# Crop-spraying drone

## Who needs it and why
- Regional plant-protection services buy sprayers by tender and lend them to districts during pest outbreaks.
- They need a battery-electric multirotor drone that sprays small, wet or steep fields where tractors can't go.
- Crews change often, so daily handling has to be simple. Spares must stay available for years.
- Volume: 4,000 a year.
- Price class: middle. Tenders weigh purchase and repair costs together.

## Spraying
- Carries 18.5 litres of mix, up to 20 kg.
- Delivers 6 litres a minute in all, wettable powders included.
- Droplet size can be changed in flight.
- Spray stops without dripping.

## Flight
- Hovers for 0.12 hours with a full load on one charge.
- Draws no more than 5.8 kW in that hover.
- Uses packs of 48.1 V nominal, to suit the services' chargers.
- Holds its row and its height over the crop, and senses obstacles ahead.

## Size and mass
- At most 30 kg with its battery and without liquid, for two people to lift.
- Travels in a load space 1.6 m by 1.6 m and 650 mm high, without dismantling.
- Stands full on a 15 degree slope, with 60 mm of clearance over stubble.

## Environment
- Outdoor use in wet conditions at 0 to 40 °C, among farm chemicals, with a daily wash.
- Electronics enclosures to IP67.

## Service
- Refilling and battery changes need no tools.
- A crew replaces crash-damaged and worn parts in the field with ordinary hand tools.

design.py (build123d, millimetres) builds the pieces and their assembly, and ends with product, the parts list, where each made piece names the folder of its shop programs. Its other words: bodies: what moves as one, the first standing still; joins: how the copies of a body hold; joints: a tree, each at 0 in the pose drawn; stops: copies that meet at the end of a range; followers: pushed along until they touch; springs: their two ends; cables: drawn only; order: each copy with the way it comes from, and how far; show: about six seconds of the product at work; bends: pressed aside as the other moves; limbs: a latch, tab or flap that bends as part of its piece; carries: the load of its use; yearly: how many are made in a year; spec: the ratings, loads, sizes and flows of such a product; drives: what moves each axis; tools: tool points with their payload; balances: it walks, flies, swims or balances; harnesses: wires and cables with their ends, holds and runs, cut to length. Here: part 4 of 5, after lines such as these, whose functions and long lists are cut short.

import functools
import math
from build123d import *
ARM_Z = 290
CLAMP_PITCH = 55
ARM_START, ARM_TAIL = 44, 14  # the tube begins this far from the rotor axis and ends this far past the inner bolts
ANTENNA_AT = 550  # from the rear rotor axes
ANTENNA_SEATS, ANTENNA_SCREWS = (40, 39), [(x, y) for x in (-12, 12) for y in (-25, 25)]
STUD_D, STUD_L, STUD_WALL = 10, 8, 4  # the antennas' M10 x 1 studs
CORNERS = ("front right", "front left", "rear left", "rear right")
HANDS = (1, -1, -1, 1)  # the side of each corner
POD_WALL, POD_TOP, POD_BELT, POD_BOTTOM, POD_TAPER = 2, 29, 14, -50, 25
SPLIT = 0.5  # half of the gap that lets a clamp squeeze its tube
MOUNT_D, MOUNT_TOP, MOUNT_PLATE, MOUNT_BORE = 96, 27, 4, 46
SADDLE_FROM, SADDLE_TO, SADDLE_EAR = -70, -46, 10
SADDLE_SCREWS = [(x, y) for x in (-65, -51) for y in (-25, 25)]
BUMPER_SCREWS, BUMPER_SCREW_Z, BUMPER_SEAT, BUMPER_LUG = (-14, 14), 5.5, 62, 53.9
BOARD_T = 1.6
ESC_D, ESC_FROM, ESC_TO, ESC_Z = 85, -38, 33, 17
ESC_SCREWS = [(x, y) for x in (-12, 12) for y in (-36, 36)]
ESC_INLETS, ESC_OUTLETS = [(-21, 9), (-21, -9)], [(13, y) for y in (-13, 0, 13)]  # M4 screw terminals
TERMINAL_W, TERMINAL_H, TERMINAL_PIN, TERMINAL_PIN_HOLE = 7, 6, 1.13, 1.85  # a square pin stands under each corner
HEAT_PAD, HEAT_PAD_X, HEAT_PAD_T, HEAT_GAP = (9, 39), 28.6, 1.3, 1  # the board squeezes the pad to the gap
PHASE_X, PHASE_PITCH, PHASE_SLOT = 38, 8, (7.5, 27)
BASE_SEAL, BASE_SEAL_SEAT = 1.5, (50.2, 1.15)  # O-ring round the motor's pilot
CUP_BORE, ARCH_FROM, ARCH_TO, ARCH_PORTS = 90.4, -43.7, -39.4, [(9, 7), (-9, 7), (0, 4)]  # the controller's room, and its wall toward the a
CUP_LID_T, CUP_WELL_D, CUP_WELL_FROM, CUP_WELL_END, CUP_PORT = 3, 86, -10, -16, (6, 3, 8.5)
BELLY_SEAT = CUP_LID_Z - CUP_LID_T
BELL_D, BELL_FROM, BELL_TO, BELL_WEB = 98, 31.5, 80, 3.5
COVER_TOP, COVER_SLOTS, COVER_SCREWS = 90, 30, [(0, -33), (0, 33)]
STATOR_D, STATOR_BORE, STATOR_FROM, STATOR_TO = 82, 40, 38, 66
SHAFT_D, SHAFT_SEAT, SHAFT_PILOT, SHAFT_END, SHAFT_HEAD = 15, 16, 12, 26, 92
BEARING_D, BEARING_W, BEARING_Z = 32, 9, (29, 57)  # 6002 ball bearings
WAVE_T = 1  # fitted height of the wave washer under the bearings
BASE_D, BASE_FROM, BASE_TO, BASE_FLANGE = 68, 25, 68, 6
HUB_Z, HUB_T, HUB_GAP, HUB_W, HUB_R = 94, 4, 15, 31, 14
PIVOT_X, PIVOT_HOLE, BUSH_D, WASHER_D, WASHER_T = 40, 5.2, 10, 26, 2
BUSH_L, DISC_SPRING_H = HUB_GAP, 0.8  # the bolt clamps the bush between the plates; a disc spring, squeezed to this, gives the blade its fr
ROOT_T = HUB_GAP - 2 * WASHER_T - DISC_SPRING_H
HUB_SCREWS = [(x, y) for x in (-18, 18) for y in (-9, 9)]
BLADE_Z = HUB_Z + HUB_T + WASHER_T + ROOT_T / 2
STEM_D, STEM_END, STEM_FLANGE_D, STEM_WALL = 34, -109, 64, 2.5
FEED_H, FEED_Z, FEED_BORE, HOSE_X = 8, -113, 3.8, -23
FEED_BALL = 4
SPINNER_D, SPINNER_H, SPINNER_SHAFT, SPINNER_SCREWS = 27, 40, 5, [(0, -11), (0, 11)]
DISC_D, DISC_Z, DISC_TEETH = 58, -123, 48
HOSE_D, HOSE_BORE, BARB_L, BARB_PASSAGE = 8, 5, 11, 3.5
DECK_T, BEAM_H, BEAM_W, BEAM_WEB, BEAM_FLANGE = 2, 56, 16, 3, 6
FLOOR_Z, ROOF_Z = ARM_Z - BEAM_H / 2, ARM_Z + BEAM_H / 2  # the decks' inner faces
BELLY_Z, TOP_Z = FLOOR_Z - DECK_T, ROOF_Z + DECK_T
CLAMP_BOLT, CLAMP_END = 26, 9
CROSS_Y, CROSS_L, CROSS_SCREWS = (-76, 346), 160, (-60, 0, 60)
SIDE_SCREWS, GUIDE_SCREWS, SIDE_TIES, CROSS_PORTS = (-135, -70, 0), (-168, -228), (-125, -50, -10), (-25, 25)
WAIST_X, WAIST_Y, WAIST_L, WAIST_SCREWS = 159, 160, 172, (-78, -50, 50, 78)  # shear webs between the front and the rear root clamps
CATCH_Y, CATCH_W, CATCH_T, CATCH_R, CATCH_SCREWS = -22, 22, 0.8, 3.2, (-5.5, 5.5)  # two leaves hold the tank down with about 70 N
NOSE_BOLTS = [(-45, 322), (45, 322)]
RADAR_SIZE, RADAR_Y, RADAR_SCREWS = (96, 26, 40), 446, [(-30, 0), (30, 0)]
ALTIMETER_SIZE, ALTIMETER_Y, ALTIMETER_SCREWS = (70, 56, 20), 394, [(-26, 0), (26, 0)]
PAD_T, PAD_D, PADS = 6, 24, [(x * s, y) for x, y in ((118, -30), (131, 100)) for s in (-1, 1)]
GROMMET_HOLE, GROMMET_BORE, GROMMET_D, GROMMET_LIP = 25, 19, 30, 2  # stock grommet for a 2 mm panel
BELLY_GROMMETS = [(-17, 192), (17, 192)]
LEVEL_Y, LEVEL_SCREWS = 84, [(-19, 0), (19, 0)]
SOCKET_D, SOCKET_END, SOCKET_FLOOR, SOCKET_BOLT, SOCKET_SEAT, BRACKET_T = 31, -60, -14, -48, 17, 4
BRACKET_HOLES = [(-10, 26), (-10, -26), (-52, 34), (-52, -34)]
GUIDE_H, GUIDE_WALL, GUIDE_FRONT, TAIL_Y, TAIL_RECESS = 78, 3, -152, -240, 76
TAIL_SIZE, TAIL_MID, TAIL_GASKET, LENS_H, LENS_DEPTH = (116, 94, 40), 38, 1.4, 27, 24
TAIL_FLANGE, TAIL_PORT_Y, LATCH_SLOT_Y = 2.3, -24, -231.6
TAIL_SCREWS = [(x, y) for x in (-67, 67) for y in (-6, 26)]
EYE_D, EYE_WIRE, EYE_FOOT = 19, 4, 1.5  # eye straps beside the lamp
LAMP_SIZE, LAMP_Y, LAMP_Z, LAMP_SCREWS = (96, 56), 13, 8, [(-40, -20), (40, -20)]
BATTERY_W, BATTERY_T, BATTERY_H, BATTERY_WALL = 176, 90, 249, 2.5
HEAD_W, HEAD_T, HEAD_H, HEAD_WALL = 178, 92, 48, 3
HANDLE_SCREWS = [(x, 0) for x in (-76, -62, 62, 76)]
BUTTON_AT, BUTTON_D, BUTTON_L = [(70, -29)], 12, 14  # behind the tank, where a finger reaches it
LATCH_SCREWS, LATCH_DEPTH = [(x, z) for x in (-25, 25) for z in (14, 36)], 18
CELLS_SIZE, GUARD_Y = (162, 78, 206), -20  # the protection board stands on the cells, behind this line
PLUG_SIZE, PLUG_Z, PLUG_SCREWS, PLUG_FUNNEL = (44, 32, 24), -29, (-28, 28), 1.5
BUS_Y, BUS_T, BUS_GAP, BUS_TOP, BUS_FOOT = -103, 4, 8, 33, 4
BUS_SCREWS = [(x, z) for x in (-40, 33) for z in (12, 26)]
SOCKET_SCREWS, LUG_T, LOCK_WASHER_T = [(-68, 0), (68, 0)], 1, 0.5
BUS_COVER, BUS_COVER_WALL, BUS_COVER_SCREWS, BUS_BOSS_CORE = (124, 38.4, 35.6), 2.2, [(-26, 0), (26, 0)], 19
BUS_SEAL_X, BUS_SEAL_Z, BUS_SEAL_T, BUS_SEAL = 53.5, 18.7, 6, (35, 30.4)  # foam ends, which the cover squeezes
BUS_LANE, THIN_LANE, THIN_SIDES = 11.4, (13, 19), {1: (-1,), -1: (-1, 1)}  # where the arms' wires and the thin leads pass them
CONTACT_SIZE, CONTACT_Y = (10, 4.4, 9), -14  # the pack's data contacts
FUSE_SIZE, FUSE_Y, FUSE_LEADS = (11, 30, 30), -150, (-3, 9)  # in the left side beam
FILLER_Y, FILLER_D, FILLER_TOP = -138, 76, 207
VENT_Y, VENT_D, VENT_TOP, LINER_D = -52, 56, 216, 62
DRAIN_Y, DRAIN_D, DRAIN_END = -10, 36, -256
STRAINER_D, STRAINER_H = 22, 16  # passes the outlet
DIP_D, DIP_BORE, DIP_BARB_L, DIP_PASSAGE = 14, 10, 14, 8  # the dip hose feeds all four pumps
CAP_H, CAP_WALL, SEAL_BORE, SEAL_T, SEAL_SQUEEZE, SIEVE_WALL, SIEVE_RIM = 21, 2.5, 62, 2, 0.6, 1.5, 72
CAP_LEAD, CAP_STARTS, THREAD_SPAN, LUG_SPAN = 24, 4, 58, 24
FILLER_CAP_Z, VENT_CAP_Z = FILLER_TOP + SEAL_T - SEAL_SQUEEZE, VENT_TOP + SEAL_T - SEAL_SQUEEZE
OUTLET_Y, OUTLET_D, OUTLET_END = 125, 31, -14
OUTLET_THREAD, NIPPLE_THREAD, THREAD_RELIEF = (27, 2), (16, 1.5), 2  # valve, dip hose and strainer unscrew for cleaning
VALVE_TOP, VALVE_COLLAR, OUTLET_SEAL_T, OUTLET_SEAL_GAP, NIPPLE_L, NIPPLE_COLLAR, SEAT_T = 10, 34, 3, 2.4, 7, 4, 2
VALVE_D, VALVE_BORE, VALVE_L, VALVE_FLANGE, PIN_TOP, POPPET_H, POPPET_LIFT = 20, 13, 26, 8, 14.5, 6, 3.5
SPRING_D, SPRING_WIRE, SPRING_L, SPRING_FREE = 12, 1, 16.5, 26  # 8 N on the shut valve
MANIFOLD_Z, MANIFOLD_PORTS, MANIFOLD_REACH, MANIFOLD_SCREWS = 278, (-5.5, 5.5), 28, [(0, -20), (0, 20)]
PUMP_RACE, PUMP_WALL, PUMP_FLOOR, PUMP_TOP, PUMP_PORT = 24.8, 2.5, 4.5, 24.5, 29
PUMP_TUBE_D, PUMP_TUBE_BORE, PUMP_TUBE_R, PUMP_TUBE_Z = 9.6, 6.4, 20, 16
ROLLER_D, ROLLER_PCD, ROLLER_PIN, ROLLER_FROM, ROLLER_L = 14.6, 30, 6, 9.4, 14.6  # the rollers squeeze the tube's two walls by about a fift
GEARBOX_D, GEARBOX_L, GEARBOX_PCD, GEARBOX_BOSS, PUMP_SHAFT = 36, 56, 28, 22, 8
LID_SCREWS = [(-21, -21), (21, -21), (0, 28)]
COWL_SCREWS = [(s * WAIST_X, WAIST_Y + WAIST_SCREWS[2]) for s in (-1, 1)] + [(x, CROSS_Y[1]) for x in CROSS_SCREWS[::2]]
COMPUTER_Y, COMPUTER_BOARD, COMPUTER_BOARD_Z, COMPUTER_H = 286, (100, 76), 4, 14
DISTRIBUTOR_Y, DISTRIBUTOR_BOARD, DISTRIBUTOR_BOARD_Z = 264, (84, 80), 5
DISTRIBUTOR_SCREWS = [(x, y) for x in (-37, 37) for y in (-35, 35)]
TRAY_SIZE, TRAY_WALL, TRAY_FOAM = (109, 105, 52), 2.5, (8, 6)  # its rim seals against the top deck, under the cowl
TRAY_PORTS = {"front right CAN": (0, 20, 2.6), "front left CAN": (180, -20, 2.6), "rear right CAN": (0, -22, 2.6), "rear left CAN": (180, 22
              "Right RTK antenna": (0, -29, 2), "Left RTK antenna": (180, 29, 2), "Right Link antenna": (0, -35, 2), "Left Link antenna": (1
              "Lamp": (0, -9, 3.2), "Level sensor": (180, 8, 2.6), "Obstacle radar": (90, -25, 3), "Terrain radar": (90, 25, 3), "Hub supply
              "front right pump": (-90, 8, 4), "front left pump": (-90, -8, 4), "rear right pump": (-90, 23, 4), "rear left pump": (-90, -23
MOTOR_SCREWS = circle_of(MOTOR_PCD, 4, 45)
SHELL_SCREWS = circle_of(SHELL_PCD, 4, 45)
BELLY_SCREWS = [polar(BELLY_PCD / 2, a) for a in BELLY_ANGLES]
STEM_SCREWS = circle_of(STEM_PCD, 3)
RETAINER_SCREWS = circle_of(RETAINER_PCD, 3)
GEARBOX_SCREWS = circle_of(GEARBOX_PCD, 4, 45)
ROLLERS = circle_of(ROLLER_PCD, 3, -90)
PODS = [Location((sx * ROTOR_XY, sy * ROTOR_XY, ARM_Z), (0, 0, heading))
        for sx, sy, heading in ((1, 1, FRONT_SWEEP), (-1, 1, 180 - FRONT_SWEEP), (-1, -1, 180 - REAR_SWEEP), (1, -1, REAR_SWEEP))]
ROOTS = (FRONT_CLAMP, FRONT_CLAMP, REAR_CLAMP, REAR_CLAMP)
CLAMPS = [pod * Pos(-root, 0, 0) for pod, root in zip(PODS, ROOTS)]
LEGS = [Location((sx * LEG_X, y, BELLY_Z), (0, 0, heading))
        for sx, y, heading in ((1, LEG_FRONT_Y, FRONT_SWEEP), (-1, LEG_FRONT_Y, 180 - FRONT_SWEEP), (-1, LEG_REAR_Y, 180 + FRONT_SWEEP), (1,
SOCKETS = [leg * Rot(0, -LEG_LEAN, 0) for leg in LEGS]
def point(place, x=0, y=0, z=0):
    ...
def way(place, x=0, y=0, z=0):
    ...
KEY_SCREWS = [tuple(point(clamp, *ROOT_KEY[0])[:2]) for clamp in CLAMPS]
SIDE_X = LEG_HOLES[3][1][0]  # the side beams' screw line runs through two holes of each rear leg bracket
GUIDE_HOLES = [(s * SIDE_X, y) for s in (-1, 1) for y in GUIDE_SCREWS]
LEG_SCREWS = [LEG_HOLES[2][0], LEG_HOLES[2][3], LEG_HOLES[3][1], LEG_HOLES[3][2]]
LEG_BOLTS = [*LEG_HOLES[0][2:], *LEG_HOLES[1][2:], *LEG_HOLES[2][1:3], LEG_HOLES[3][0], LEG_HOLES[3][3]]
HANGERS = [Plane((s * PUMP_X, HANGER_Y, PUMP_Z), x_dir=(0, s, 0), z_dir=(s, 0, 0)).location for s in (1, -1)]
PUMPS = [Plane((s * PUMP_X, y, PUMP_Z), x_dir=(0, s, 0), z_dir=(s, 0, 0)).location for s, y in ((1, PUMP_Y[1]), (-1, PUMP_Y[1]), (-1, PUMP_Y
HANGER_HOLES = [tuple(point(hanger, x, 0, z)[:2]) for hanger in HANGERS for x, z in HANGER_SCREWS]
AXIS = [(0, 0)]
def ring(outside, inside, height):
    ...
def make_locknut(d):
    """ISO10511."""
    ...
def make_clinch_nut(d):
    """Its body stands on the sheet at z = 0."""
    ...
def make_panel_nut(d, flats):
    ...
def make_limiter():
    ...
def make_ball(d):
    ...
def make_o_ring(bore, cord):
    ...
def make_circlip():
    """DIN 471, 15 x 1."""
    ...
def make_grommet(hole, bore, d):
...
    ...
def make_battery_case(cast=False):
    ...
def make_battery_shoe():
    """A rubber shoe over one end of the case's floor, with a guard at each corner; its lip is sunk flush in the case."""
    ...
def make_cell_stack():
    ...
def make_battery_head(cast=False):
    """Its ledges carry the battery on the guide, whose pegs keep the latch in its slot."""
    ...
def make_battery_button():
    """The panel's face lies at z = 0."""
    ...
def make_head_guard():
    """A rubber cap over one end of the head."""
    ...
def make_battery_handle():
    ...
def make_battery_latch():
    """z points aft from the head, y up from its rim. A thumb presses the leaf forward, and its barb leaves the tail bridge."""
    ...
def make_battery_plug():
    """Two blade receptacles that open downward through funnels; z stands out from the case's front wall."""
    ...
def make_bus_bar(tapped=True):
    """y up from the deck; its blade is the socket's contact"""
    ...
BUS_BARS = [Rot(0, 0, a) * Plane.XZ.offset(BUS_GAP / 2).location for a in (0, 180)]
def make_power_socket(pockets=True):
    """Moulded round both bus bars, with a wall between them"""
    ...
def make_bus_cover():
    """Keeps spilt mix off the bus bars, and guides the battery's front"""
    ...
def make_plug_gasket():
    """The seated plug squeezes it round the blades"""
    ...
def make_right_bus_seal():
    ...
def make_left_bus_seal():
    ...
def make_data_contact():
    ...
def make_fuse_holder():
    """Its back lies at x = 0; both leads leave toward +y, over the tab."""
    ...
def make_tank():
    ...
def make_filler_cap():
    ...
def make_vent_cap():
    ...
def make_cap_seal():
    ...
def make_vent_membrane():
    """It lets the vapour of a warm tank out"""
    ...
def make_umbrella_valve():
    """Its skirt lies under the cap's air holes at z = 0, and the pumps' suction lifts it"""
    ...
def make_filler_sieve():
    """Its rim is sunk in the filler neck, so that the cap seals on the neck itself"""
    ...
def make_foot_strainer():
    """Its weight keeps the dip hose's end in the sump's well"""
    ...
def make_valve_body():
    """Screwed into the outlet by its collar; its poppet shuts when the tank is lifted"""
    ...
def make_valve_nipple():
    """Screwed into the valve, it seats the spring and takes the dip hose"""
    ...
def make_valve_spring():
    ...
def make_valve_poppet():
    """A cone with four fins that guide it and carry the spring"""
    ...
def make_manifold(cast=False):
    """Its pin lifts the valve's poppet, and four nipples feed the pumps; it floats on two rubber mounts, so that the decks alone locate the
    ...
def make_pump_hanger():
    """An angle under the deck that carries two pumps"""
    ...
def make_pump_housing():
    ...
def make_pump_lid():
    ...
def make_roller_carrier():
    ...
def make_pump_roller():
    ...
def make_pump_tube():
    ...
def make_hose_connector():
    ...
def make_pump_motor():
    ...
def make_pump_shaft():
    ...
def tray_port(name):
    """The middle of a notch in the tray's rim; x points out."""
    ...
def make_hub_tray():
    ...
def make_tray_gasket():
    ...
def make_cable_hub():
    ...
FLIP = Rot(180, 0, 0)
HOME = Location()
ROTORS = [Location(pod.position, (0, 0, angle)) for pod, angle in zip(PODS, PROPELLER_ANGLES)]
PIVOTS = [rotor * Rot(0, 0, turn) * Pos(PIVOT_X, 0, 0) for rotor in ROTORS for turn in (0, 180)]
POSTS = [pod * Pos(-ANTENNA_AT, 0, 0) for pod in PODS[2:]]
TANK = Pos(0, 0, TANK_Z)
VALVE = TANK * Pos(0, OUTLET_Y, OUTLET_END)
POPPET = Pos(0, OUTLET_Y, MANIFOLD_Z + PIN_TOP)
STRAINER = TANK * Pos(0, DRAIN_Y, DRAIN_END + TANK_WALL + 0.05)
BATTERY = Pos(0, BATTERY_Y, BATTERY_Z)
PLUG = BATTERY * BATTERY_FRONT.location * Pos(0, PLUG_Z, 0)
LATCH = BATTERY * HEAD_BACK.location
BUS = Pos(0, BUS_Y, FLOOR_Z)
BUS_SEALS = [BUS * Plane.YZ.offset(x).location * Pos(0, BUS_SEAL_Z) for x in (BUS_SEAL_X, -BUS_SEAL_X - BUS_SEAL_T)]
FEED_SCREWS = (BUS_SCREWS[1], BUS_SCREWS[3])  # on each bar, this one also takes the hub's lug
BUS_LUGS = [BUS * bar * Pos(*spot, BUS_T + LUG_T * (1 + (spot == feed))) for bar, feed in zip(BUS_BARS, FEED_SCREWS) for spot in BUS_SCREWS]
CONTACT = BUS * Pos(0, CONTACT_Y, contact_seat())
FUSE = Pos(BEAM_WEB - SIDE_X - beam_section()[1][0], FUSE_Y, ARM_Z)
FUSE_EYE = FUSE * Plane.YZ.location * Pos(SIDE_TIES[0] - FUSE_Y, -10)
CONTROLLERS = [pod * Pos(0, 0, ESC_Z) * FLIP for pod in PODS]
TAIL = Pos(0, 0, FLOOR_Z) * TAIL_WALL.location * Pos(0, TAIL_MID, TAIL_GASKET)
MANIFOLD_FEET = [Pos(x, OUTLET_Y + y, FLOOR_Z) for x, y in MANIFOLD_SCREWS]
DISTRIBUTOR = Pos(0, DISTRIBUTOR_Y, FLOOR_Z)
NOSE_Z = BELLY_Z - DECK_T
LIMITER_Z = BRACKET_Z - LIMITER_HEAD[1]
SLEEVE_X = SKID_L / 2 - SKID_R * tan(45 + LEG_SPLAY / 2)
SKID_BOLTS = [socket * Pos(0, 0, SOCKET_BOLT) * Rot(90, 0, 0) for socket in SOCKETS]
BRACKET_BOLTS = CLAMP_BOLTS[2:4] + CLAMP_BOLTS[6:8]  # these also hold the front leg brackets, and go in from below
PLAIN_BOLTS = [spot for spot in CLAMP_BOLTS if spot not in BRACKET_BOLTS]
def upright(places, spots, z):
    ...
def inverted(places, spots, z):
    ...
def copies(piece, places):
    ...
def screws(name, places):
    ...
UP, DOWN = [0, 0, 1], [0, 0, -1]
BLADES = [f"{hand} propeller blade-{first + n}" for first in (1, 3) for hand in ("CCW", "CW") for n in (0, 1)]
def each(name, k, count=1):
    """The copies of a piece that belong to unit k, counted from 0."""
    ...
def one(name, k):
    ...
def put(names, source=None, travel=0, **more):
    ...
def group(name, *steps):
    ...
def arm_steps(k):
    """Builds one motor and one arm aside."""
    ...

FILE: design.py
def pod_steps(k):
    """Closes one pod with its atomizer, and fits its propeller."""
    corner, outward, washers, plates = CORNERS[k], way(PODS[k], x=1), each("Friction washer", k, 4), each("Hub plate", k, 2)
    return [put(each("Lug screw", k, 5), DOWN, 20), put(one("Controller seal", k), DOWN, 25),
            group(f"{corner} lid", put(one("Controller lid", k)), put(one("Lid grommet", k), DOWN, 8)), put(f"@{corner} lid", DOWN, 25),
            group(f"{corner} sprayer", put(one("Atomizer stem", k)), put([one("Atomizer motor", k), one("Atomizer shaft", k)], UP, 80), put(one("Feed collar", k), DOWN, 30),
                  put(one("Sealing ball", k), way(PODS[k], x=-1), 10), put(each("Collar screw", k, 2), DOWN, 25), put(one("Lower pod shell", k), UP, 10),
                  put(each("Stem screw", k, 3), DOWN, 20), put(one("Atomizer disc", k), DOWN, 20), put(one("Disc screw", k), DOWN, 15)),
            put(f"@{corner} sprayer", DOWN, 35), put(each("Belly screw", k, 4), DOWN, 60), put(one("Pod bumper", k), outward, 45), put(each("Bumper screw", k, 2), outward, 40),
            group(f"{corner} propeller", put(plates[0]), put(each("Pivot bolt", k, 2), DOWN, 35), put(each("Pivot bush", k, 2), UP, 30), put(washers[::2], UP, 30),
                  put(BLADES[2 * k:2 * k + 2], UP, 35), put(washers[1::2], UP, 20), put(each("Disc spring", k, 2), UP, 10),
                  put(each("Hub spacer", k, 4), UP, 30), put(plates[1], UP, 15), put(each("Pivot nut", k, 2), UP, 12)),
            put(f"@{corner} propeller", UP, 30), put(each("Propeller screw", k, 4), UP, 45)]


def pump_steps(side, units):
    out, back = [side, 0, 0], [-side, 0, 0]
    steps = [put(one("Pump hanger", units[0])), put(each("Clinch nut", 2 + units[0], 2), DOWN, 5)]
    for k in units:
        steps += [put([one("Pump motor", k), one("Pump shaft", k)], back, 30), put(one("Pump housing", k), out, 30), put(each("Gearbox screw", k, 4), out, 35),
                  put(one("Roller carrier", k), out, 25), put(each("Pump roller", k, 3), out, 20), put(one("Pump tube", k), out, 20),
                  put(each("Hose connector", k, 2), UP, 15), put(one("Pump lid", k), out, 10), put(each("Lid screw", k, 3), out, 15)]
    name = "right pumps" if side > 0 else "left pumps"
    return [group(name, *steps), put(f"@{name}", DOWN, 30), put(each("Hanger screw", units[0], 2), UP, 15)]


def gear_steps(n, legs):
    steps = [put(one("Skid", n)), put(each("Skid sleeve", n, 2), along=one("Skid", n))]
    for k in legs:
        steps += [group(f"bracket {k + 1}", put(one("Leg bracket", k)), put(each("Compression limiter", k, 4), DOWN, 8)), put(f"@bracket {k + 1}", way(SOCKETS[k], z=1), 55),
                  put(one("Skid bolt", k), way(SKID_BOLTS[k], z=1), 45), put(one("Skid nut", k), way(SKID_BOLTS[k], z=-1), 15)]
    return [group(f"landing gear {n + 1}", *steps), put(f"@landing gear {n + 1}", DOWN, 90)]


def mount_steps(name, count):
    return [put([one(f"{name} {part}", k) for part in ("stud", "body", "top")], UP, 12) for k in range(count)]


def order():
    beam, bolts, nuts = each("Beam screw", 0, 33), each("Battery bolt", 0, 10), each("Battery nut", 0, 10)
    aft, ahead = way(TAIL, z=1), way(TAIL, z=-1)
    return [
        put("Bottom deck-1"), put(each("Small clinch nut", 0, 6) + each("Clinch nut", 0, 4), DOWN, 5), put(each("Bracket nut", 0, 8), UP, 5),
        put(["Right side beam-1", "Left side beam-1", "Crossbeam-1", "Crossbeam-2", "Waist beam-1", "Waist beam-2"], UP, 20), put(beam[:17], DOWN, 15), put(each("Grommet", 0, 2), UP, 10),
        put(each("Tank catch", 0, 2), DOWN, 10), put(each("Catch screw", 0, 4), DOWN, 15),
        put("Fuse holder-1", [1, 0, 0], 20), put("Fuse screw-1", [-1, 0, 0], 15), put("Fuse nut-1", [1, 0, 0], 15),
        group("nose", put("Nose frame-1"), put("Obstacle radar-1", UP, 10), put(each("Radar screw", 0, 2), DOWN, 25), put("Terrain radar-1", DOWN, 25), put(each("Radar screw", 1, 2), UP, 15)),
        put("@nose", DOWN, 60), put(each("Nose screw", 0, 3), DOWN, 35),
        *gear_steps(0, (0, 3)), *gear_steps(1, (1, 2)), put(each("Leg screw", 0, 4), DOWN, 15), put(each("Bracket screw", 0, 8), DOWN, 15), put(each("Frame bolt", 0, 2), UP, 20), put(each("Frame nut", 0, 2), DOWN, 12),
        *mount_steps("Buffer", 2), put("Manifold-1", UP, 20), put(each("Manifold screw", 0, 2), UP, 35), *pump_steps(1, (0, 3)), *pump_steps(-1, (1, 2)),
        # The socket leaves its mould with the bars in it, and the wires' lugs go under the terminal screws on the bench
        group("socket", put(["Bus bar-1", "Bus bar-2"]), put("Power socket-1", DOWN, 40), put("Data contact-1", UP, 30),
              *(put(each(name, n, 4), [0, side, 0], 15) for n, side in enumerate((-1, 1)) for name in ("Terminal washer", "Terminal screw"))),
        put("@socket", UP, 60), put(each("Socket screw", 0, 2), UP, 15), put("Level sensor-1", UP, 20), put(each("Sensor screw", 0, 2), UP, 15),
        put("Hub tray-1", UP, 20), put("Cable hub-1", UP, 20), put(each("Hub screw", 0, 4), UP, 20),
        put(each("Root clamp", 0, 4), UP, 20), *(step for k in range(4) for step in (*arm_steps(k), put(f"@{CORNERS[k]} arm", UP, 60))), put(each("Root clamp", 1, 4), UP, 30),
        put(["Right bus seal-1", "Left bus seal-1"], UP, 40), group("bus cover", put("Bus cover-1"), put("Plug gasket-1", UP, 10)),
        put("@bus cover", UP, 60), put(each("Bus cover screw", 0, 2), UP, 30),
        put("Battery guide-1", UP, 70), put(each("Guide screw", 0, 4), UP, 40),
        group("tail lamp", put("Tail housing-1"), put("Status lens-1", aft, 30), put("Lamp board-1", ahead, 20), put(each("Lamp screw", 0, 2), ahead, 25), put("Tail gasket-1", ahead, 10)),
        put("@tail lamp", aft, 50), put(each("Eye strap", 0, 2), aft, 50), put(each("Tail screw", 0, 4), aft, 50),
        group("top deck", put("Top deck-1"), put(each("Small clinch nut", 0, 10)[6:], DOWN, 5), put("Tray gasket-1", DOWN, 10), put("Cowl gasket-1", UP, 10)),
        put("@top deck", UP, 60), put(beam[17:], UP, 15), put(each("Key screw", 0, 4), UP, 15), put(each("Root bolt", 0, 12), UP, 75), put(each("Root nut", 0, 12), DOWN, 12),
        put(each("Bracket bolt", 0, 4), DOWN, 80), put(each("Root nut", 3, 4), UP, 12), put(each("Tank pad", 0, 4), UP, 10),
        group("computer", put("Computer case-1"), put("Flight computer-1", DOWN, 15), put(each("Board screw", 0, 4), DOWN, 20)),
        *mount_steps("Gel mount", 4), put("@computer", UP, 20), put(each("Case screw", 0, 4), UP, 20),
        put("Avionics cowl-1", UP, 50), put(each("Cowl screw", 0, 4), UP, 20), put("Breather-1", UP, 5), put("Hood-1", UP, 190), put(each("Hood screw", 0, 4), UP, 60),
        *(step for k in range(4) for step in pod_steps(k)),
        group("battery head", put("Battery head-1"), put(nuts[2:6], way(LATCH, z=-1), 4), put(nuts[6:], DOWN, 50), put(each("Head guard", 0, 2), UP, 45),
              put("Battery button-1", UP, 20), put("Button nut-1", DOWN, 50), put("Battery latch-1", way(LATCH, z=1), 10),
              put(bolts[2:6], way(LATCH, z=1), 30), put("Battery handle-1", UP, 10), put(bolts[6:], UP, 15)),
        group("battery", put("Battery case-1"), put(nuts[:2], way(PLUG, z=-1), 10), put("Battery cells-1", UP, 260), put("Battery plug-1", way(PLUG, z=1), 10),
              put(bolts[:2], way(PLUG, z=1), 40), put("@battery head", UP, 10), put(each("Battery shoe", 0, 2), DOWN, 35)),
        put("@battery", UP, 300),
        group("valve", put("Valve body-1"), put("Valve seat-1", UP, 40), put("Valve poppet-1", UP, 40), put("Valve spring-1", UP, 30), put("Valve nipple-1", UP, 12),
              put("Valve O-ring-1", DOWN, 12), put("Outlet washer-1", UP, 35)),
        group("filler cap", put("Filler cap-1"), put("Cap seal-1", DOWN, 25)), group("vent cap", put("Vent cap-1"), put("Vent liner-1", DOWN, 25), put("Umbrella valve-1", DOWN, 25)),
        # Strainer, dip hose and valve are joined on the bench and fed in through the outlet as one
        group("tank", put("Tank-1"), put("Foot strainer-1", path=[[0, 0, 20 - DRAIN_END], [0, OUTLET_Y - DRAIN_Y, 0], [0, 0, -75]]), put("@valve", DOWN, 25),
              put("Filler sieve-1", UP, 60), put("@filler cap", UP, 25, lead=CAP_LEAD, at=point(TANK, 0, FILLER_Y)),
              put("@vent cap", UP, 25, lead=CAP_LEAD, at=point(TANK, 0, VENT_Y))),
        put("@tank", UP, 400)]

# Wiring
# 48 V, 120 A in a loaded hover: cells, their fuse and electronic switch, battery plug, bus bars; from there the four speed controllers (30 A each,
# 70 A for seconds but 200 A in all, 42 A in the phases, with a fused 1.1 A outlet for the atomizer) and, behind a 7.5 A fuse beside the bus, the cable hub.
# The hub has a 2 A fuse for each pump, and two 12 V converters with a 1 A fuse each: one for the flight computer, one for radars, level sensor and lamp.
# The pumps' hoses are mirrored, so the hub holds the right pumps' direction leads high (anticlockwise, seen on the shaft's end) and the left pumps' low.
# The flight computer's lead has the hub's only six-way plug, so it can't change places with a radar's and land on the sensors' rail.
# One CAN bus joins flight computer, hub, speed controllers and radars; it is ended with 240 ohms in each of the four pods.
# The pack's button switches it on through a pre-charge and isolates it; it reports to the hub by two contacts. The handset stops the drives over the link antennas.

FREE_LENGTHS = {"front power": (116, 94, 40, 805, 60, 60), "rear power": (116, 94, 40, 855, 60, 60), "front CAN": (45, 655), "rear CAN": (45, 1010), "atomizer": (170,),
                "front pump": (41, 125), "rear pump": (41, 125, 85), "front suction hose": (91,), "rear suction hose": (110,), "front spray hose": (770,), "rear spray hose": (958,),
                "phase": (44,), "RTK antenna": (525, 150), "Link antenna": (520, 125), "Fuse feed": (75,), "Hub supply": (70, 85, 70, 260, 43), "Computer link": (175,),
                "Obstacle radar": (45, 130), "Terrain radar": (45, 115), "Level sensor": (41, 105, 120), "Lamp": (45, 165, 185, 90, 36, 150, 180, 125), "Button": (140,),
                "Pack data": (70,), "Battery": (64,), "Dip hose": (415,)}  # the same on both sides
SIDES = {1: "Right", -1: "Left"}
HUB, AVIONICS, DECK_OPEN = "Cable hub-1", "Flight computer-1", "Root clamp-8"
DUCT_X, TAPED_Z = SIDE_X - 2, FLOOR_Z + 1.6
BUS_WIRES = [("+12V", "red", 0.3), ("CANH", "yellow", 0.05), ("CANL", "green", 0.05), ("GND", "black", 0.3)]
SENSOR_RAIL = "+12V_AUX"
PUMP_SENSES = {1: "DIR_CCW", -1: "DIR_CW"}


def harness(name, after, ends, runs, holds=None, cover=None, **conductors):
    """Each ... in a run takes the next of the harness's free lengths."""
    lengths = next(iter(cuts) for kind, cuts in FREE_LENGTHS.items() if kind in name.replace(" left", "").replace(" right", ""))
    runs = [[next(lengths, 0) if item is ... else item for item in run] for run in runs]
    return {"name": name, "after": after, "ends": ends, "holds": holds or {}, "runs": [{"via": run, "cover": cover} if cover else run for run in runs], **conductors}


def end(on, by, at, out, **more):
    return {"on": on, "by": by, "at": at, "out": out, **more}


def plug(board, ref, **more):
    return {"board": board, "ref": ref, **more}


def taped(x, y, along, z=TAPED_Z):
    return {"by": "tape", "on": "Bottom deck-1", "at": [x, y, z], "along": along}


def bedded(name):
    """The hold of a lead in its notch of the hub's tray."""
    port = DISTRIBUTOR * tray_port(name)
    return {"port": {"by": "glue", "on": "Hub tray-1", "at": point(port), "along": way(port, x=1)}}


def lead(name, after, first, last, route, size, cores, holds=None, cover=None):
    """Wires from pin to like pin; those from the hub first pass their notch."""
    wires = [[net, f"a.{n + 1}", f"b.{n + 1}", f"{size} {colour}", amps] for n, (net, colour, amps) in enumerate(cores)]
    if name in TRAY_PORTS:
        route, holds = ["port", ..., *route], bedded(name) | (holds or {})
    return harness(name, after, {"a": first, "b": last}, [["a", ..., *route, "b"]], holds, cover, wires=wires)


def hose(name, after, first, last, route, d=HOSE_D, bore=HOSE_BORE):
    return harness(name, after, {"a": first, "b": last}, [["a", ..., *route, "b"]], cables=[{"kind": f"white PU hose {d}x{bore}", "d": d, "from": "a", "to": "b"}])


def in_arm(k, y, z, to=110):
    """Points along an arm's bore from its root outward; y counts as on the right side."""
    root = ROOTS[k] + CLAMP_PITCH + ARM_TAIL
    return [point(PODS[k], -x, HANDS[k] * y, z) for x in (root, root - 40, (root + to) / 2, to)]


def terminal(k, ref, *out):
    return plug(one("Speed controller", k), ref, by="ring M4", out=way(PODS[k], *out), row=DOWN)


def through_bus_seal(side, across, z):
    return [point(BUS, side * x, across, z) for x in (BUS_SEAL_X, BUS_SEAL_X + BUS_SEAL_T + 4)]


def through_arch(k, port):
    return [point(PODS[k], x, *ARCH_PORTS[port]) for x in (ARCH_FROM - 6, ARCH_TO)]


def power_harness(k):
    s, z, front = HANDS[k], BUS_SCREWS[k < 2][1], k < 2
    level = ARM_Z + (7 if front else -4)
    ends, runs = {"plus": terminal(k, "J1", -1, 0, 0), "minus": terminal(k, "J2", -1, 0, 0)}, []
    for n, (pole, bar) in enumerate(zip(("bus plus", "bus minus"), BUS_BARS)):
        x, lane = BUS_SCREWS[2 * ((s > 0) != n)][0], (2 * n - 1) * BUS_LANE
        ends[pole] = end(one("Bus bar", n), "ring M4", point(BUS * bar, x, z, BUS_T), [s, 0, 0], row=way(BUS * bar, z=1))
        runs += [[pole, ..., *through_bus_seal(s, lane, z), [s * 96, BUS_Y + lane + 9, level - 6], "tie 1"]]
    holds = {"fork": {"at": point(PODS[k], -90, 0, 7), "along": way(PODS[k], x=1)},
             **{f"tie {n}": {"tie": f"{SIDES[s]} side beam-1", "at": [s * DUCT_X, SIDE_TIES[n], level], "along": [0, 1, 0]} for n in (1, 2)}}
    turn = [[s * 100, 60, 308], [s * 84, 205, 304], [s * 90, 238, 299]] if front else [[s * 96, 50, 291], [s * 101, 66, 294], [s * 116, 74, 296]]
    runs += [["tie 1", ..., "tie 2", ..., *turn, *in_arm(k, 0, 7), "fork"], ["fork", ..., *through_arch(k, 1), "plus"], ["fork", ..., *through_arch(k, 0), "minus"]]
    return harness(f"{CORNERS[k]} power", DECK_OPEN, ends, runs, holds,
                   wires=[["VBAT", "bus plus.1", "plus.1", "AWG10 silicone red", 38], ["GND>BAT-", "bus minus.1", "minus.1", "AWG10 silicone black", 38]])


def corner_harnesses(k):
    corner, pod, s, front, controller = CORNERS[k], PODS[k], HANDS[k], k < 2, one("Speed controller", k)
    wired, feed = each("Controller screw", k, 4)[-1], MANIFOLD_PORTS[front] + OUTLET_Y
    inlet, outlet = (end(name, "fitting", point(PUMPS[k], x, PUMP_PORT + BARB_L, PUMP_TUBE_Z), UP)
                     for name, x in list(zip(each("Hose connector", k, 2), (-PUMP_TUBE_R, PUMP_TUBE_R)))[::s])
    phases = [lead(f"{corner} phase {phase}", wired, end(one("Motor stator", k), "lead", point(pod, PHASE_X, (1 - n) * PHASE_PITCH, STATOR_FROM - 3.5), DOWN),
                   terminal(k, f"J{3 + n}", 1, 0.25 * (n - 1), -0.4), [point(pod, PHASE_X, (1 - n) * PHASE_PITCH, 21), point(pod, 34, (1 - n) * 9, 8)], "AWG10 silicone", [(phase, colour, 42)])
              for n, (phase, colour) in enumerate(zip("UVW", ("red", "yellow", "blue")))]
    grommet = [s * BELLY_GROMMETS[1][0] + s * (-2.3 if front else 2.3), BELLY_GROMMETS[1][1]]
    return [power_harness(k), *phases,
            lead(f"{corner} CAN", DECK_OPEN, plug(HUB, f"J{2 + k}"), plug(controller, "J6"),
                 [*([[s * 70, 274, 304], [s * 85, 252, 295]] if front else [[s * 72, 228, 304], [s * 72, 190, 296], [s * 100, 128, 292]]), *in_arm(k, 11, 2), point(pod, -75, s * 3, -1),
                  *through_arch(k, 2)], "AWG26", BUS_WIRES[1:3], cover="twisted"),
            lead(f"{corner} atomizer", wired, plug(controller, "J7", fitted_in_place=True), end(one("Atomizer motor", k), "lead", point(pod, z=STEM_END + STEM_WALL + SPINNER_H), UP),
                 [point(pod, *at) for at in ((3, -30, -2), (2, -8, 0), (0, 0, -10), (0, 0, -20), (12, 12, -27), (26, 0, -31), (12, -12, -36), (0, 0, -48))],
                 "AWG24", [("SPIN+", "red", 1.1), ("GND", "black", 1.1), ("SPIN_PWM", "white", 0.01)]),
            lead(f"{corner} pump", "Hub screw-4", plug(HUB, f"J{6 + k}", keyed="numbered sleeves"), end(one("Pump motor", k), "lead", point(PUMPS[k], 0, 10, -GEARBOX_L), [-s, 0, 0]),
                 [[grommet[0], 196, 298], [*grommet, 275], [*grommet, 250], *([] if front else [[s * 20, 176, 244], "tape", ...])], "AWG24",
                 [(f"FEED{k + 1}", "red", 1), ("GND", "black", 1), (f"PUMP{k + 1}", "white", 0.01), (f"TACHO{k + 1}", "yellow", 0.01), (PUMP_SENSES[s], "blue", 0.01)],
                 {} if front else {"tape": taped(s * 18, 150, [0, 1, 0], BELLY_Z - 2)}),
            hose(f"{corner} suction hose", "Hub screw-4", end("Manifold-1", "fitting", [s * MANIFOLD_REACH, feed, MANIFOLD_Z], [s, 0, 0]), inlet,
                 [[s * 74, 137, 277]] if front else [[s * 55, 114, 278], [s * 82, 96, 276]]),
            hose(f"{corner} spray hose", DECK_OPEN, outlet, end(one("Feed collar", k), "fitting", point(pod, HOSE_X, 0, STEM_END + BARB_L), UP, after=f"@{corner} sprayer"),
                 [*([[s * 84, 206, 279], [s * 90, 241, 281]] if front else [[s * 116, 90, 280]]), *in_arm(k, 0, -9), point(pod, -56, 0, -8), point(pod, -32, 0, -16), point(pod, HOSE_X, 0, -45)])]


def antenna_leads(n):
    k, post = n + 2, POSTS[n]
    s, listed = HANDS[k], []
    for kind, up, seat, ref, exit_y in (("RTK", 1, ANTENNA_SEATS[0], 3 - n, -s), ("Link", -1, ANTENNA_SEATS[1], 5 - n, 1)):
        name = f"{SIDES[s]} {kind} antenna"
        duct = [point(post, x, -s * y, up * z) for x, y, z in ((0, 8, 23.5), (0, 21, 15), (0, 26, 6), (0, 20, 1), (-8, 13, 2))]
        route = [*duct, *in_arm(k, -12, up * 3, ANTENNA_AT + 40)[::-1], [s * 70, 130, 298 + 3 * up], [s * (66 + 2 * up), 215, 308], "port", ...,
                 [s * (37 - 3 * up), 235 + 2 * up, 320], [s * (37 - 3 * up), 238, 345], [s * 50, COMPUTER_Y - 12 + 10 * up, 368]]
        ends = {"a": end(one(f"{kind} antenna", n), "lead", point(post, z=up * (seat - STUD_L)), [0, 0, -up]), "b": plug(AVIONICS, f"J{ref}", exit=[0, exit_y, 0], keyed="coloured sleeves", after="Case screw-4")}
        listed.append(harness(name, DECK_OPEN, ends, [["a", ..., *route, "b"]], bedded(name), cables=[{"kind": "coax", "d": 1.37, "from": "a", "to": "b"}]))
    return listed


def hub_supply():
    """The plus lead is fused where it leaves the bus."""
    plus, minus = (end(one("Bus bar", n), "ring M4", point(BUS * bar, *FEED_SCREWS[n], BUS_T), [-0.85, 0, -0.5], row=way(BUS * bar, z=1)) for n, bar in enumerate(BUS_BARS))
    into, out_of = (end("Fuse holder-1", "lead", point(FUSE, FUSE_SIZE[0] / 2, FUSE_SIZE[1] / 2, z), [0, 1, 0]) for z in FUSE_LEADS)
    holds = {"pair": {"at": [-109, -72, 306], "along": [0, 1, 0]}, "tie": {"tie": "Left side beam-1", "at": [-DUCT_X - 5.4, SIDE_TIES[2], ARM_Z + 1.5], "along": [0, 1, 0]}}
    return [lead("Fuse feed", DECK_OPEN, plus, into, [*through_bus_seal(-1, -THIN_LANE[0], THIN_LANE[1]), [-98, -118, 285]], "AWG18 silicone", [("VBAT", "red", 5)]),
            harness("Hub supply", DECK_OPEN, {"plus": out_of, "minus": minus, "hub": plug(HUB, "J1")},
                    [["plus", ..., "pair"], ["minus", ..., *through_bus_seal(-1, *THIN_LANE), [-76, -86, 288], [-92, -87, 303], "pair"],
                     ["pair", ..., [-111, -45, 303], "tie", ..., [-110, 25, 292], [-108, 80, 311], [-42, 185, 311], "port", ..., "hub"]], holds | bedded("Hub supply"),
                    wires=[["VBAT", "plus.1", "hub.2", "AWG18 silicone red", 5], ["GND", "minus.1", "hub.1", "AWG18 silicone black", 5]])]


def tail_harness():
    """To the lamp, with a branch to the pack's data contacts."""
    ends = {"hub": plug(HUB, "J13"), "lamp": plug("Lamp board-1", "J1"), "pack": end("Data contact-1", "lead", point(CONTACT, CONTACT_SIZE[0] / 2, 0, 2), [1, 0, 0])}
    holds = {"front": taped(125, 160, [0, 1, 0]), "tail": taped(55, -226, [1, 0, 0]), "fork": {"at": [111, -92, 284], "along": [0, 1, 0]},
             **{f"tie {n}": {"tie": "Right side beam-1", "at": [DUCT_X + 6.3, SIDE_TIES[n], ARM_Z + 1.5], "along": [0, 1, 0]} for n in (0, 2)}}
    runs = [["hub", ..., "port", ..., [66, 250, 300], [72, 240, 272], [118, 212, 266], "front", ..., [122, 75, 265], [110, 30, 270], "tie 2", ..., "fork"],
            ["fork", ..., "tie 0", ..., [102, -205, 274], [85, -226, 267], "tail", ..., [-30, -226, 285], [-10, -224, 300], point(TAIL, 0, TAIL_PORT_Y, -8), point(TAIL, 0, TAIL_PORT_Y, 4), "lamp"],
            ["fork", ..., [100, -115, 281], *through_bus_seal(1, -THIN_LANE[0], THIN_LANE[1])[::-1], point(BUS, 28, CONTACT_Y, THIN_LANE[1]), "pack"]]
    cores = [("+12V", "lamp.1", "red", 0.22), ("RED", "lamp.2", "orange", 0.1), ("GREEN", "lamp.3", "green", 0.12), ("PACK_TX", "pack.1", "white", 0.01), ("PACK_RX", "pack.2", "blue", 0.01)]
    return harness("Lamp", "Hub screw-4", ends, runs, holds | bedded("Lamp"),
                   wires=[[f"{SENSOR_RAIL}>" * (n == 0) + net, f"hub.{n + 1}", pin, f"AWG26 {colour}", amps] for n, (net, pin, colour, amps) in enumerate(cores)])


def pack_leads():
    def guard(x, z):
        return end("Battery cells-1", "lead", point(BATTERY, x, GUARD_Y, z), [0, 1, 0])

    def pin(x, y):
        return end("Battery plug-1", "solder", point(PLUG, -x, y), way(PLUG, z=-1))
    button = end("Battery button-1", "lead", point(BATTERY, *BUTTON_AT[0], HEAD_H - BUTTON_L), DOWN)
    return [*(lead(f"Battery {pole}", "Battery bolt-2", guard(x, PLUG_Z), pin(x, 0), [], "AWG4 silicone", [(net, colour, 120)])
              for pole, x, net, colour in (("plus", 5.4, "VBAT", "red"), ("minus", -5.4, "GND", "black"))),
            lead("Pack data", "Battery bolt-2", guard(0, PLUG_Z + 12), pin(0, 7.5), [], "AWG26", [("PACK_TX", "white", 0.01), ("PACK_RX", "blue", 0.01)]),
            lead("Button", "Battery bolt-2", guard(40, PLUG_Z + 12), button, [point(BATTERY, 50, 25, -12), point(BATTERY, 70, 10, 5)], "AWG26", [("KEY", "white", 0.01), ("GND", "black", 0.01)])]


def harnesses():
    sensor_wires = [(SENSOR_RAIL, "red", 0.3), *BUS_WIRES[1:]]
    return [
        *(item for k in range(4) for item in corner_harnesses(k)), *antenna_leads(0), *antenna_leads(1), *hub_supply(), tail_harness(), *pack_leads(),
        lead("Computer link", "Hub screw-4", plug(HUB, "J12"), plug(AVIONICS, "J1", after="Case screw-4"), [[30, 255, 298], [22, 236, 318], [24, 236, 350], [38, 262, 368]], "AWG26", BUS_WIRES, cover="twisted"),
        lead("Obstacle radar", "Hub screw-4", plug(HUB, "J10"), end("Obstacle radar-1", "lead", [CROSS_PORTS[1], RADAR_Y - RADAR_SIZE[1] / 2, ARM_Z], [0, -1, 0]),
             [[CROSS_PORTS[1], CROSS_Y[1], ARM_Z + 3]], "AWG26", sensor_wires, cover="twisted"),
        lead("Terrain radar", "Hub screw-4", plug(HUB, "J11"), end("Terrain radar-1", "lead", [0, ALTIMETER_Y, NOSE_Z], UP),
             [[CROSS_PORTS[0], CROSS_Y[1], ARM_Z + 3], [-12, 382, 286]], "AWG26", sensor_wires, cover="twisted"),
        lead("Level sensor", "Hub screw-4", plug(HUB, "J14"), end("Level sensor-1", "lead", [-8, LEVEL_Y + 6, FLOOR_Z + 24], [0, 1, 0]),
             [[-64, 248, 298], [-60, 215, 272], "tape", ..., [-42, 128, 288]], "AWG26", [(SENSOR_RAIL, "red", 0.02), ("GND", "black", 0.02), ("LEVEL", "yellow", 0.01)], {"tape": taped(-52, 180, [0, 1, 0])}),
        hose("Dip hose", "@valve", end("Valve nipple-1", "fitting", point(VALVE, 0, -1.2, VALVE_TOP + NIPPLE_COLLAR + DIP_BARB_L), UP),
             end("Foot strainer-1", "fitting", point(STRAINER, 0, 1.2, STRAINER_H + DIP_BARB_L), UP), [point(TANK, 0, 72, 68), point(TANK, 0, 16, 10), point(TANK, 0, -6, -150)], DIP_D, DIP_BORE)]


if __name__ == "__main__":
    assembly = Compound(children=[
        Pos(0, 0, BELLY_Z) * make_bottom_deck(),  # Bottom deck-1
        Pos(0, 0, ROOF_Z) * make_top_deck(),  # Top deck-1
        *copies(make_clinch_nut(3), inverted([HOME], bottom_deck_nuts()[3], BELLY_Z) + inverted([HOME], top_deck_nuts()[3], ROOF_Z)),  # Small clinch nut
        *copies(make_clinch_nut(4), inverted([HOME], bottom_deck_nuts()[4], BELLY_Z)),  # Clinch nut
        *copies(make_clinch_nut(4), inverted([HOME], HANGER_HOLES, BELLY_Z - DECK_T)),  # Clinch nut
        Pos(SIDE_X, 0, ARM_Z) * make_right_side_beam(),  # Right side beam-1
        Pos(-SIDE_X, 0, ARM_Z) * make_left_side_beam(),  # Left side beam-1
        *copies(make_crossbeam(), [Pos(0, y, ARM_Z) for y in CROSS_Y]),  # Crossbeam
        *copies(make_waist_beam(), [Location((s * WAIST_X, WAIST_Y, ARM_Z), (0, 0, -90 * s)) for s in (1, -1)]),  # Waist beam
        *copies(make_tank_catch(), [Location((0, CATCH_Y, BELLY_Z), (0, 0, turn)) for turn in (0, 180)]),  # Tank catch
        *screws("Catch screw", inverted([HOME], catch_screws(), BELLY_Z - CATCH_T)),  # Catch screw
        *screws("Beam screw", inverted([HOME], beam_screws()[:-3], BELLY_Z)),  # Beam screw
        *screws("Nose screw", inverted([HOME], beam_screws()[-3:], NOSE_Z)),  # Nose screw
        *screws("Beam screw", upright([HOME], [spot for spot in beam_screws() if spot not in COWL_SCREWS], TOP_Z)),  # Beam screw
        *copies(make_root_clamp(), inverted(CLAMPS, AXIS, 0) + CLAMPS),  # Root clamp
        *screws("Root bolt", upright([HOME], PLAIN_BOLTS, TOP_Z)),  # Root bolt
        *screws("Key screw", upright([HOME], KEY_SCREWS, TOP_Z)),  # Key screw
        *screws("Bracket bolt", inverted([HOME], BRACKET_BOLTS, LIMITER_Z)),  # Bracket bolt
        *copies(make_locknut(5), inverted([HOME], PLAIN_BOLTS, BELLY_Z) + upright([HOME], BRACKET_BOLTS, TOP_Z)),  # Root nut
        *copies(make_tank_pad(), upright([HOME], PADS, TOP_Z)),  # Tank pad
        *copies(make_grommet(GROMMET_HOLE, GROMMET_BORE, GROMMET_D), upright([HOME], BELLY_GROMMETS, FLOOR_Z)),  # Grommet
        *copies(make_leg_bracket(), SOCKETS),  # Leg bracket
        *copies(make_limiter(), upright(LEGS, BRACKET_HOLES, -BRACKET_T)),  # Compression limiter
        *copies(make_skid(), [skid_place(1), skid_place(-1)]),  # Skid
        *copies(make_skid_sleeve(), [skid_place(side) * Pos(s * SLEEVE_X, 0, 0) * Rot(0, -90 * s, 0) for side in (1, -1) for s in (1, -1)]),  # Skid sleeve
        *screws("Skid bolt", upright(SKID_BOLTS, AXIS, SOCKET_SEAT)),  # Skid bolt
        *copies(make_locknut(4), inverted(SKID_BOLTS, AXIS, -SOCKET_SEAT)),  # Skid nut
        *screws("Leg screw", inverted([HOME], LEG_SCREWS, LIMITER_Z)),  # Leg screw
        *copies(make_clinch_nut(5), upright([HOME], LEG_BOLTS, FLOOR_Z)),  # Bracket nut
        *screws("Bracket screw", inverted([HOME], LEG_BOLTS, LIMITER_Z)),  # Bracket screw
        *screws("Frame bolt", upright([HOME], NOSE_BOLTS, FLOOR_Z)),  # Frame bolt
        *copies(make_locknut(5), inverted([HOME], NOSE_BOLTS, NOSE_Z)),  # Frame nut
        *copies(make_front_arm(), PODS[:2]),  # Front arm
        *copies(make_rear_arm(), PODS[2:]),  # Rear arm
        *copies(make_arm_cuff(), [clamp * Pos(CLAMP_END + 1, 0, 0) * Rot(0, 90, 0) for clamp in CLAMPS[2:]]),  # Arm cuff
        *copies(make_arm_grommet(), [clamp * Pos(-CLAMP_PITCH - ARM_TAIL, 0, 0) * Rot(0, 90, 0) for clamp in CLAMPS]),  # Arm grommet
        *copies(make_motor_mount(), PODS),  # Motor mount
        *copies(make_phase_grommet(), upright(PODS, [(PHASE_X, 0)], MOUNT_TOP)),  # Phase grommet
        *copies(make_saddle_cap(), inverted(PODS, AXIS, 0)),  # Saddle cap
        *screws("Saddle screw", inverted(PODS, SADDLE_SCREWS, -SPLIT - SADDLE_EAR)),  # Saddle screw
        *copies(make_upper_pod_shell(), PODS),  # Upper pod shell
        *screws("Shell screw", upright(PODS, SHELL_SCREWS, POD_TOP)),  # Shell screw
        *copies(make_lower_pod_shell(), PODS),  # Lower pod shell
        *screws("Belly screw", inverted(PODS, BELLY_SCREWS, BELLY_SEAT - POD_WALL)),  # Belly screw
        *copies(make_pod_bumper(), PODS),  # Pod bumper
        *screws("Bumper screw", upright([pod * Plane.YZ.location for pod in PODS], [(y, BUMPER_SCREW_Z) for y in BUMPER_SCREWS], BUMPER_SEAT)),  # Bumper screw
        *copies(make_thermal_pad(), upright(PODS, [(HEAT_PAD_X, 0)], ESC_Z + HEAT_GAP - HEAT_PAD_T)),  # Thermal pad
        *copies(make_speed_controller(), CONTROLLERS),  # Speed controller
        *copies(make_board_terminal(), upright(CONTROLLERS, ESC_INLETS + ESC_OUTLETS, BOARD_T)),  # Board terminal
        *screws("Lug screw", upright(CONTROLLERS, ESC_INLETS + ESC_OUTLETS, BOARD_T + TERMINAL_H + LUG_T)),  # Lug screw
        *copies(make_controller_seal(), PODS),  # Controller seal
        *copies(make_controller_lid(), PODS),  # Controller lid
        *copies(make_grommet(*CUP_PORT), inverted(PODS, AXIS, CUP_WELL_END)),  # Lid grommet
        *screws("Controller screw", inverted(PODS, ESC_SCREWS, ESC_Z - BOARD_T)),  # Controller screw
        *copies(make_motor_base(), PODS),  # Motor base
        *copies(make_o_ring(MOUNT_BORE, BASE_SEAL), upright(PODS, AXIS, MOUNT_TOP - BASE_SEAL_SEAT[1] / 2)),  # Base O-ring
        *screws("Motor screw", inverted(PODS, MOTOR_SCREWS, MOUNT_TOP - MOUNT_PLATE)),  # Motor screw
        *copies(make_stator(), PODS),  # Motor stator
        *copies(ring(BEARING_D, 20.6, BEARING_W), [pod * Pos(0, 0, z) for pod in PODS for z in BEARING_Z]),  # Bearing outer ring
        *copies(ring(20.4, SHAFT_D, BEARING_W), [rotor * Pos(0, 0, z) for rotor in ROTORS for z in BEARING_Z]),  # Bearing inner ring
        *copies(make_bearing_spacer(), upright(PODS, AXIS, BEARING_Z[0] + BEARING_W)),  # Bearing spacer
        *copies(make_inner_spacer(), upright(ROTORS, AXIS, BEARING_Z[0] + BEARING_W)),  # Inner spacer
        *copies(ring(BEARING_D - 0.6, 26.5, WAVE_T), upright(PODS, AXIS, BEARING_Z[0] - WAVE_T)),  # Wave washer
        *copies(make_bearing_cover(), PODS),  # Bearing cover
        *screws("Bearing cover screw", inverted(PODS, RETAINER_SCREWS, BASE_FROM - 2)),  # Bearing cover screw
        *copies(make_motor_shaft(), ROTORS),  # Motor shaft
        *copies(make_circlip(), upright(ROTORS, AXIS, BEARING_Z[0] - 1.05)),  # Circlip
        *copies(make_magnet_ring(), ROTORS),  # Magnet rotor
        *copies(make_motor_bell(), ROTORS),  # Motor bell
        *copies(make_motor_cover(), ROTORS),  # Motor cover
        *screws("Motor cover screw", upright(ROTORS, COVER_SCREWS, BELL_TO + 2)),  # Motor cover screw

        *copies(make_hub_plate(), [rotor * Pos(0, 0, HUB_Z + z) for rotor in ROTORS for z in (0, HUB_T + HUB_GAP)]),  # Hub plate
        *copies(ring(8, 4.3, HUB_GAP), upright(ROTORS, HUB_SCREWS, HUB_Z + HUB_T)),  # Hub spacer
        *screws("Propeller screw", upright(ROTORS, HUB_SCREWS, HUB_Z + 2 * HUB_T + HUB_GAP)),  # Propeller screw
        *copies(make_pivot_bush(), upright(PIVOTS, AXIS, HUB_Z + HUB_T)),  # Pivot bush
        *copies(ring(WASHER_D, BUSH_D + 0.2, WASHER_T), [pivot * Pos(0, 0, HUB_Z + HUB_T + z) for pivot in PIVOTS for z in (0, WASHER_T + ROOT_T)]),  # Friction washer
        *copies(make_disc_spring(), upright(PIVOTS, AXIS, HUB_Z + HUB_T + HUB_GAP - DISC_SPRING_H)),  # Disc spring
        *screws("Pivot bolt", inverted(PIVOTS, AXIS, HUB_Z)),  # Pivot bolt
        *copies(make_locknut(5), upright(PIVOTS, AXIS, HUB_Z + 2 * HUB_T + HUB_GAP)),  # Pivot nut
        *copies(make_ccw_blade(), upright(PIVOTS[0:2] + PIVOTS[4:6], AXIS, BLADE_Z)),  # CCW propeller blade
        *copies(make_cw_blade(), upright(PIVOTS[2:4] + PIVOTS[6:8], AXIS, BLADE_Z)),  # CW propeller blade
        *copies(make_atomizer_stem(), PODS),  # Atomizer stem
        *screws("Stem screw", inverted(PODS, STEM_SCREWS, POD_BOTTOM - STEM_WALL)),  # Stem screw
        *copies(make_atomizer_motor(), upright(PODS, AXIS, STEM_END + STEM_WALL)),  # Atomizer motor
        *copies(make_atomizer_shaft(), upright(PODS, AXIS, STEM_END + STEM_WALL)),  # Atomizer shaft
        *copies(make_feed_collar(), PODS),  # Feed collar
        *copies(make_ball(FEED_BALL), upright(PODS, [(HOSE_X - 4.5, 0)], FEED_Z)),  # Sealing ball
        *screws("Collar screw", inverted(PODS, SPINNER_SCREWS, STEM_END - 2)),  # Collar screw
        *copies(make_atomizer_disc(), upright(PODS, AXIS, DISC_Z)),  # Atomizer disc
        *screws("Disc screw", inverted(PODS, AXIS, DISC_Z - 2.5)),  # Disc screw
        *copies(make_antenna_post(), POSTS),  # Antenna post
        *copies(make_antenna_saddle(), inverted(POSTS, AXIS, 0)),  # Antenna saddle
        *screws("Antenna screw", inverted(POSTS, ANTENNA_SCREWS, -10)),  # Antenna screw
        *copies(make_rtk_antenna(), upright(POSTS, AXIS, ANTENNA_SEATS[0])),  # RTK antenna
        *copies(make_link_antenna(), inverted(POSTS, AXIS, -ANTENNA_SEATS[1])),  # Link antenna
        *copies(make_panel_nut(STUD_D, 14), inverted(POSTS, AXIS, ANTENNA_SEATS[0] - STUD_WALL) + upright(POSTS, AXIS, STUD_WALL - ANTENNA_SEATS[1])),  # Antenna nut
        Pos(0, 0, FLOOR_Z) * make_battery_guide(),  # Battery guide-1
        *screws("Guide screw", upright([HOME], GUIDE_HOLES, ROOF_Z + GUIDE_WALL)),  # Guide screw
        TAIL * Pos(0, 0, -TAIL_GASKET) * make_tail_gasket(),  # Tail gasket-1
        TAIL * make_tail_housing(),  # Tail housing-1
        TAIL * make_status_lens(),  # Status lens-1
        TAIL * Pos(0, LAMP_Y, LAMP_Z) * make_lamp_board(),  # Lamp board-1
        *screws("Lamp screw", inverted([TAIL], shifted(LAMP_SCREWS, LAMP_Y), LAMP_Z)),  # Lamp screw
        *copies(make_eye_strap(), upright([TAIL], [(x, 10) for x, _ in TAIL_SCREWS[::2]], TAIL_FLANGE)),  # Eye strap
        *screws("Tail screw", upright([TAIL], TAIL_SCREWS, TAIL_FLANGE + EYE_FOOT)),  # Tail screw
        BATTERY * make_battery_case(),  # Battery case-1
        BATTERY * Pos(0, 0, BATTERY_WALL - BATTERY_H) * make_cell_stack(),  # Battery cells-1
        BATTERY * make_battery_head(),  # Battery head-1
        BATTERY * Pos(0, 0, HEAD_H) * make_battery_handle(),  # Battery handle-1
        BATTERY * Pos(*BUTTON_AT[0], HEAD_H) * make_battery_button(),  # Battery button-1
        BATTERY * Pos(*BUTTON_AT[0], HEAD_H - HEAD_WALL) * FLIP * make_panel_nut(BUTTON_D, 15),  # Button nut-1
        LATCH * make_battery_latch(),  # Battery latch-1
        PLUG * make_battery_plug(),  # Battery plug-1
        *copies(make_battery_shoe(), [BATTERY, BATTERY * Rot(0, 0, 180)]),  # Battery shoe
        *copies(make_head_guard(), [BATTERY, BATTERY * Rot(0, 0, 180)]),  # Head guard
        *screws("Battery bolt", upright([PLUG], [(x, 0) for x in PLUG_SCREWS], 4) + upright([LATCH], LATCH_SCREWS, 4)),  # Battery bolt
        *copies(make_insert(), inverted([PLUG], [(x, 0) for x in PLUG_SCREWS], -BATTERY_WALL) + inverted([LATCH], LATCH_SCREWS, -HEAD_WALL)),  # Battery nut
        *screws("Battery bolt", upright([BATTERY], HANDLE_SCREWS, HEAD_H + 4)),  # Battery bolt
        *copies(make_insert(), inverted([BATTERY], HANDLE_SCREWS, HEAD_H - HEAD_WALL)),  # Battery nut
        BUS * make_power_socket(),  # Power socket-1
        *copies(make_bus_bar(), [BUS * bar for bar in BUS_BARS]),  # Bus bar
        *copies(ring(9, 4.3, LOCK_WASHER_T), BUS_LUGS),  # Terminal washer
        *screws("Terminal screw", upright(BUS_LUGS, AXIS, LOCK_WASHER_T)),  # Terminal screw
        CONTACT * make_data_contact(),  # Data contact-1
        BUS_SEALS[0] * make_right_bus_seal(),  # Right bus seal-1
        BUS_SEALS[1] * make_left_bus_seal(),  # Left bus seal-1
        BUS * make_bus_cover(),  # Bus cover-1
        BUS * Pos(0, 0, BUS_COVER[2]) * make_plug_gasket(),  # Plug gasket-1
        *screws("Bus cover screw", upright([BUS], BUS_COVER_SCREWS, BUS_COVER[2])),  # Bus cover screw
        FUSE * make_fuse_holder(),  # Fuse holder-1
        *screws("Fuse screw", inverted([FUSE_EYE], AXIS, -BEAM_WEB)),  # Fuse screw
        FUSE_EYE * Pos(0, 0, 2) * make_locknut(4),  # Fuse nut-1
        *screws("Socket screw", upright([BUS], SOCKET_SCREWS, BUS_FOOT)),  # Socket screw
        TANK * make_tank(),  # Tank-1
        TANK * Pos(0, FILLER_Y, FILLER_TOP - SIEVE_WALL) * make_filler_sieve(),  # Filler sieve-1
        TANK * Pos(0, FILLER_Y, FILLER_CAP_Z - SEAL_T) * make_cap_seal(),  # Cap seal-1
        TANK * Pos(0, FILLER_Y, FILLER_CAP_Z) * make_filler_cap(),  # Filler cap-1
        TANK * Pos(0, VENT_Y, VENT_CAP_Z - SEAL_T) * make_vent_membrane(),  # Vent liner-1
        TANK * Pos(0, VENT_Y, VENT_CAP_Z) * make_vent_cap(),  # Vent cap-1
        TANK * Pos(0, VENT_Y, VENT_CAP_Z) * make_umbrella_valve(),  # Umbrella valve-1
        STRAINER * make_foot_strainer(),  # Foot strainer-1
        VALVE * make_valve_body(),  # Valve body-1
        VALVE * Pos(0, 0, -OUTLET_SEAL_GAP) * ring(VALVE_COLLAR, OUTLET_THREAD[0], OUTLET_SEAL_T),  # Outlet washer-1
        VALVE * Pos(0, 0, 1.5 - VALVE_L) * ring(VALVE_BORE + 0.2, 8, SEAT_T),  # Valve seat-1
        VALVE * Pos(0, 0, VALVE_TOP) * make_valve_nipple(),  # Valve nipple-1
        VALVE * Pos(0, 0, VALVE_TOP - NIPPLE_L - SPRING_L) * make_valve_spring(),  # Valve spring-1
        POPPET * make_valve_poppet(),  # Valve poppet-1
        VALVE * Pos(0, 0, 5.5 - VALVE_L) * make_o_ring(16.5, 2),  # Valve O-ring-1
        Pos(0, OUTLET_Y, MANIFOLD_Z) * make_manifold(),  # Manifold-1
        *copies(make_buffer_stud(4), MANIFOLD_FEET),  # Buffer stud
        *copies(make_buffer_body(4), MANIFOLD_FEET),  # Buffer body
        *copies(make_buffer_nut(4), MANIFOLD_FEET),  # Buffer top
        *screws("Manifold screw", upright([HOME], shifted(MANIFOLD_SCREWS, OUTLET_Y), MANIFOLD_Z)),  # Manifold screw
        *copies(make_pump_hanger(), HANGERS),  # Pump hanger
        *screws("Hanger screw", upright([HOME], HANGER_HOLES, FLOOR_Z)),  # Hanger screw
        *copies(make_pump_motor(), PUMPS),  # Pump motor
        *copies(make_pump_shaft(), PUMPS),  # Pump shaft
        *copies(make_pump_housing(), PUMPS),  # Pump housing
        *screws("Gearbox screw", upright(PUMPS, GEARBOX_SCREWS, PUMP_FLOOR)),  # Gearbox screw
        *copies(make_roller_carrier(), PUMPS),  # Roller carrier
        *copies(make_pump_roller(), upright(PUMPS, ROLLERS, ROLLER_FROM)),  # Pump roller
        *copies(make_pump_tube(), upright(PUMPS, AXIS, PUMP_TUBE_Z)),  # Pump tube
        *copies(make_hose_connector(), [pump * Pos(s * PUMP_TUBE_R, PUMP_PORT, PUMP_TUBE_Z) * Rot(-90, 0, 0) for pump in PUMPS for s in (-1, 1)]),  # Hose connector
        *copies(make_pump_lid(), PUMPS),  # Pump lid
        *screws("Lid screw", upright(PUMPS, LID_SCREWS, PUMP_TOP + PUMP_WALL)),  # Lid screw
        Pos(0, LEVEL_Y, FLOOR_Z) * make_level_sensor(),  # Level sensor-1
        *screws("Sensor screw", upright([HOME], shifted(LEVEL_SCREWS, LEVEL_Y), FLOOR_Z + 3)),  # Sensor screw
        DISTRIBUTOR * make_hub_tray(),  # Hub tray-1
        DISTRIBUTOR * Pos(0, 0, DISTRIBUTOR_BOARD_Z) * make_cable_hub(),  # Cable hub-1
        *screws("Hub screw", upright([DISTRIBUTOR], DISTRIBUTOR_SCREWS, DISTRIBUTOR_BOARD_Z + BOARD_T)),  # Hub screw
        Pos(0, DISTRIBUTOR_Y, ROOF_Z - TRAY_FOAM[1]) * make_tray_gasket(),  # Tray gasket-1
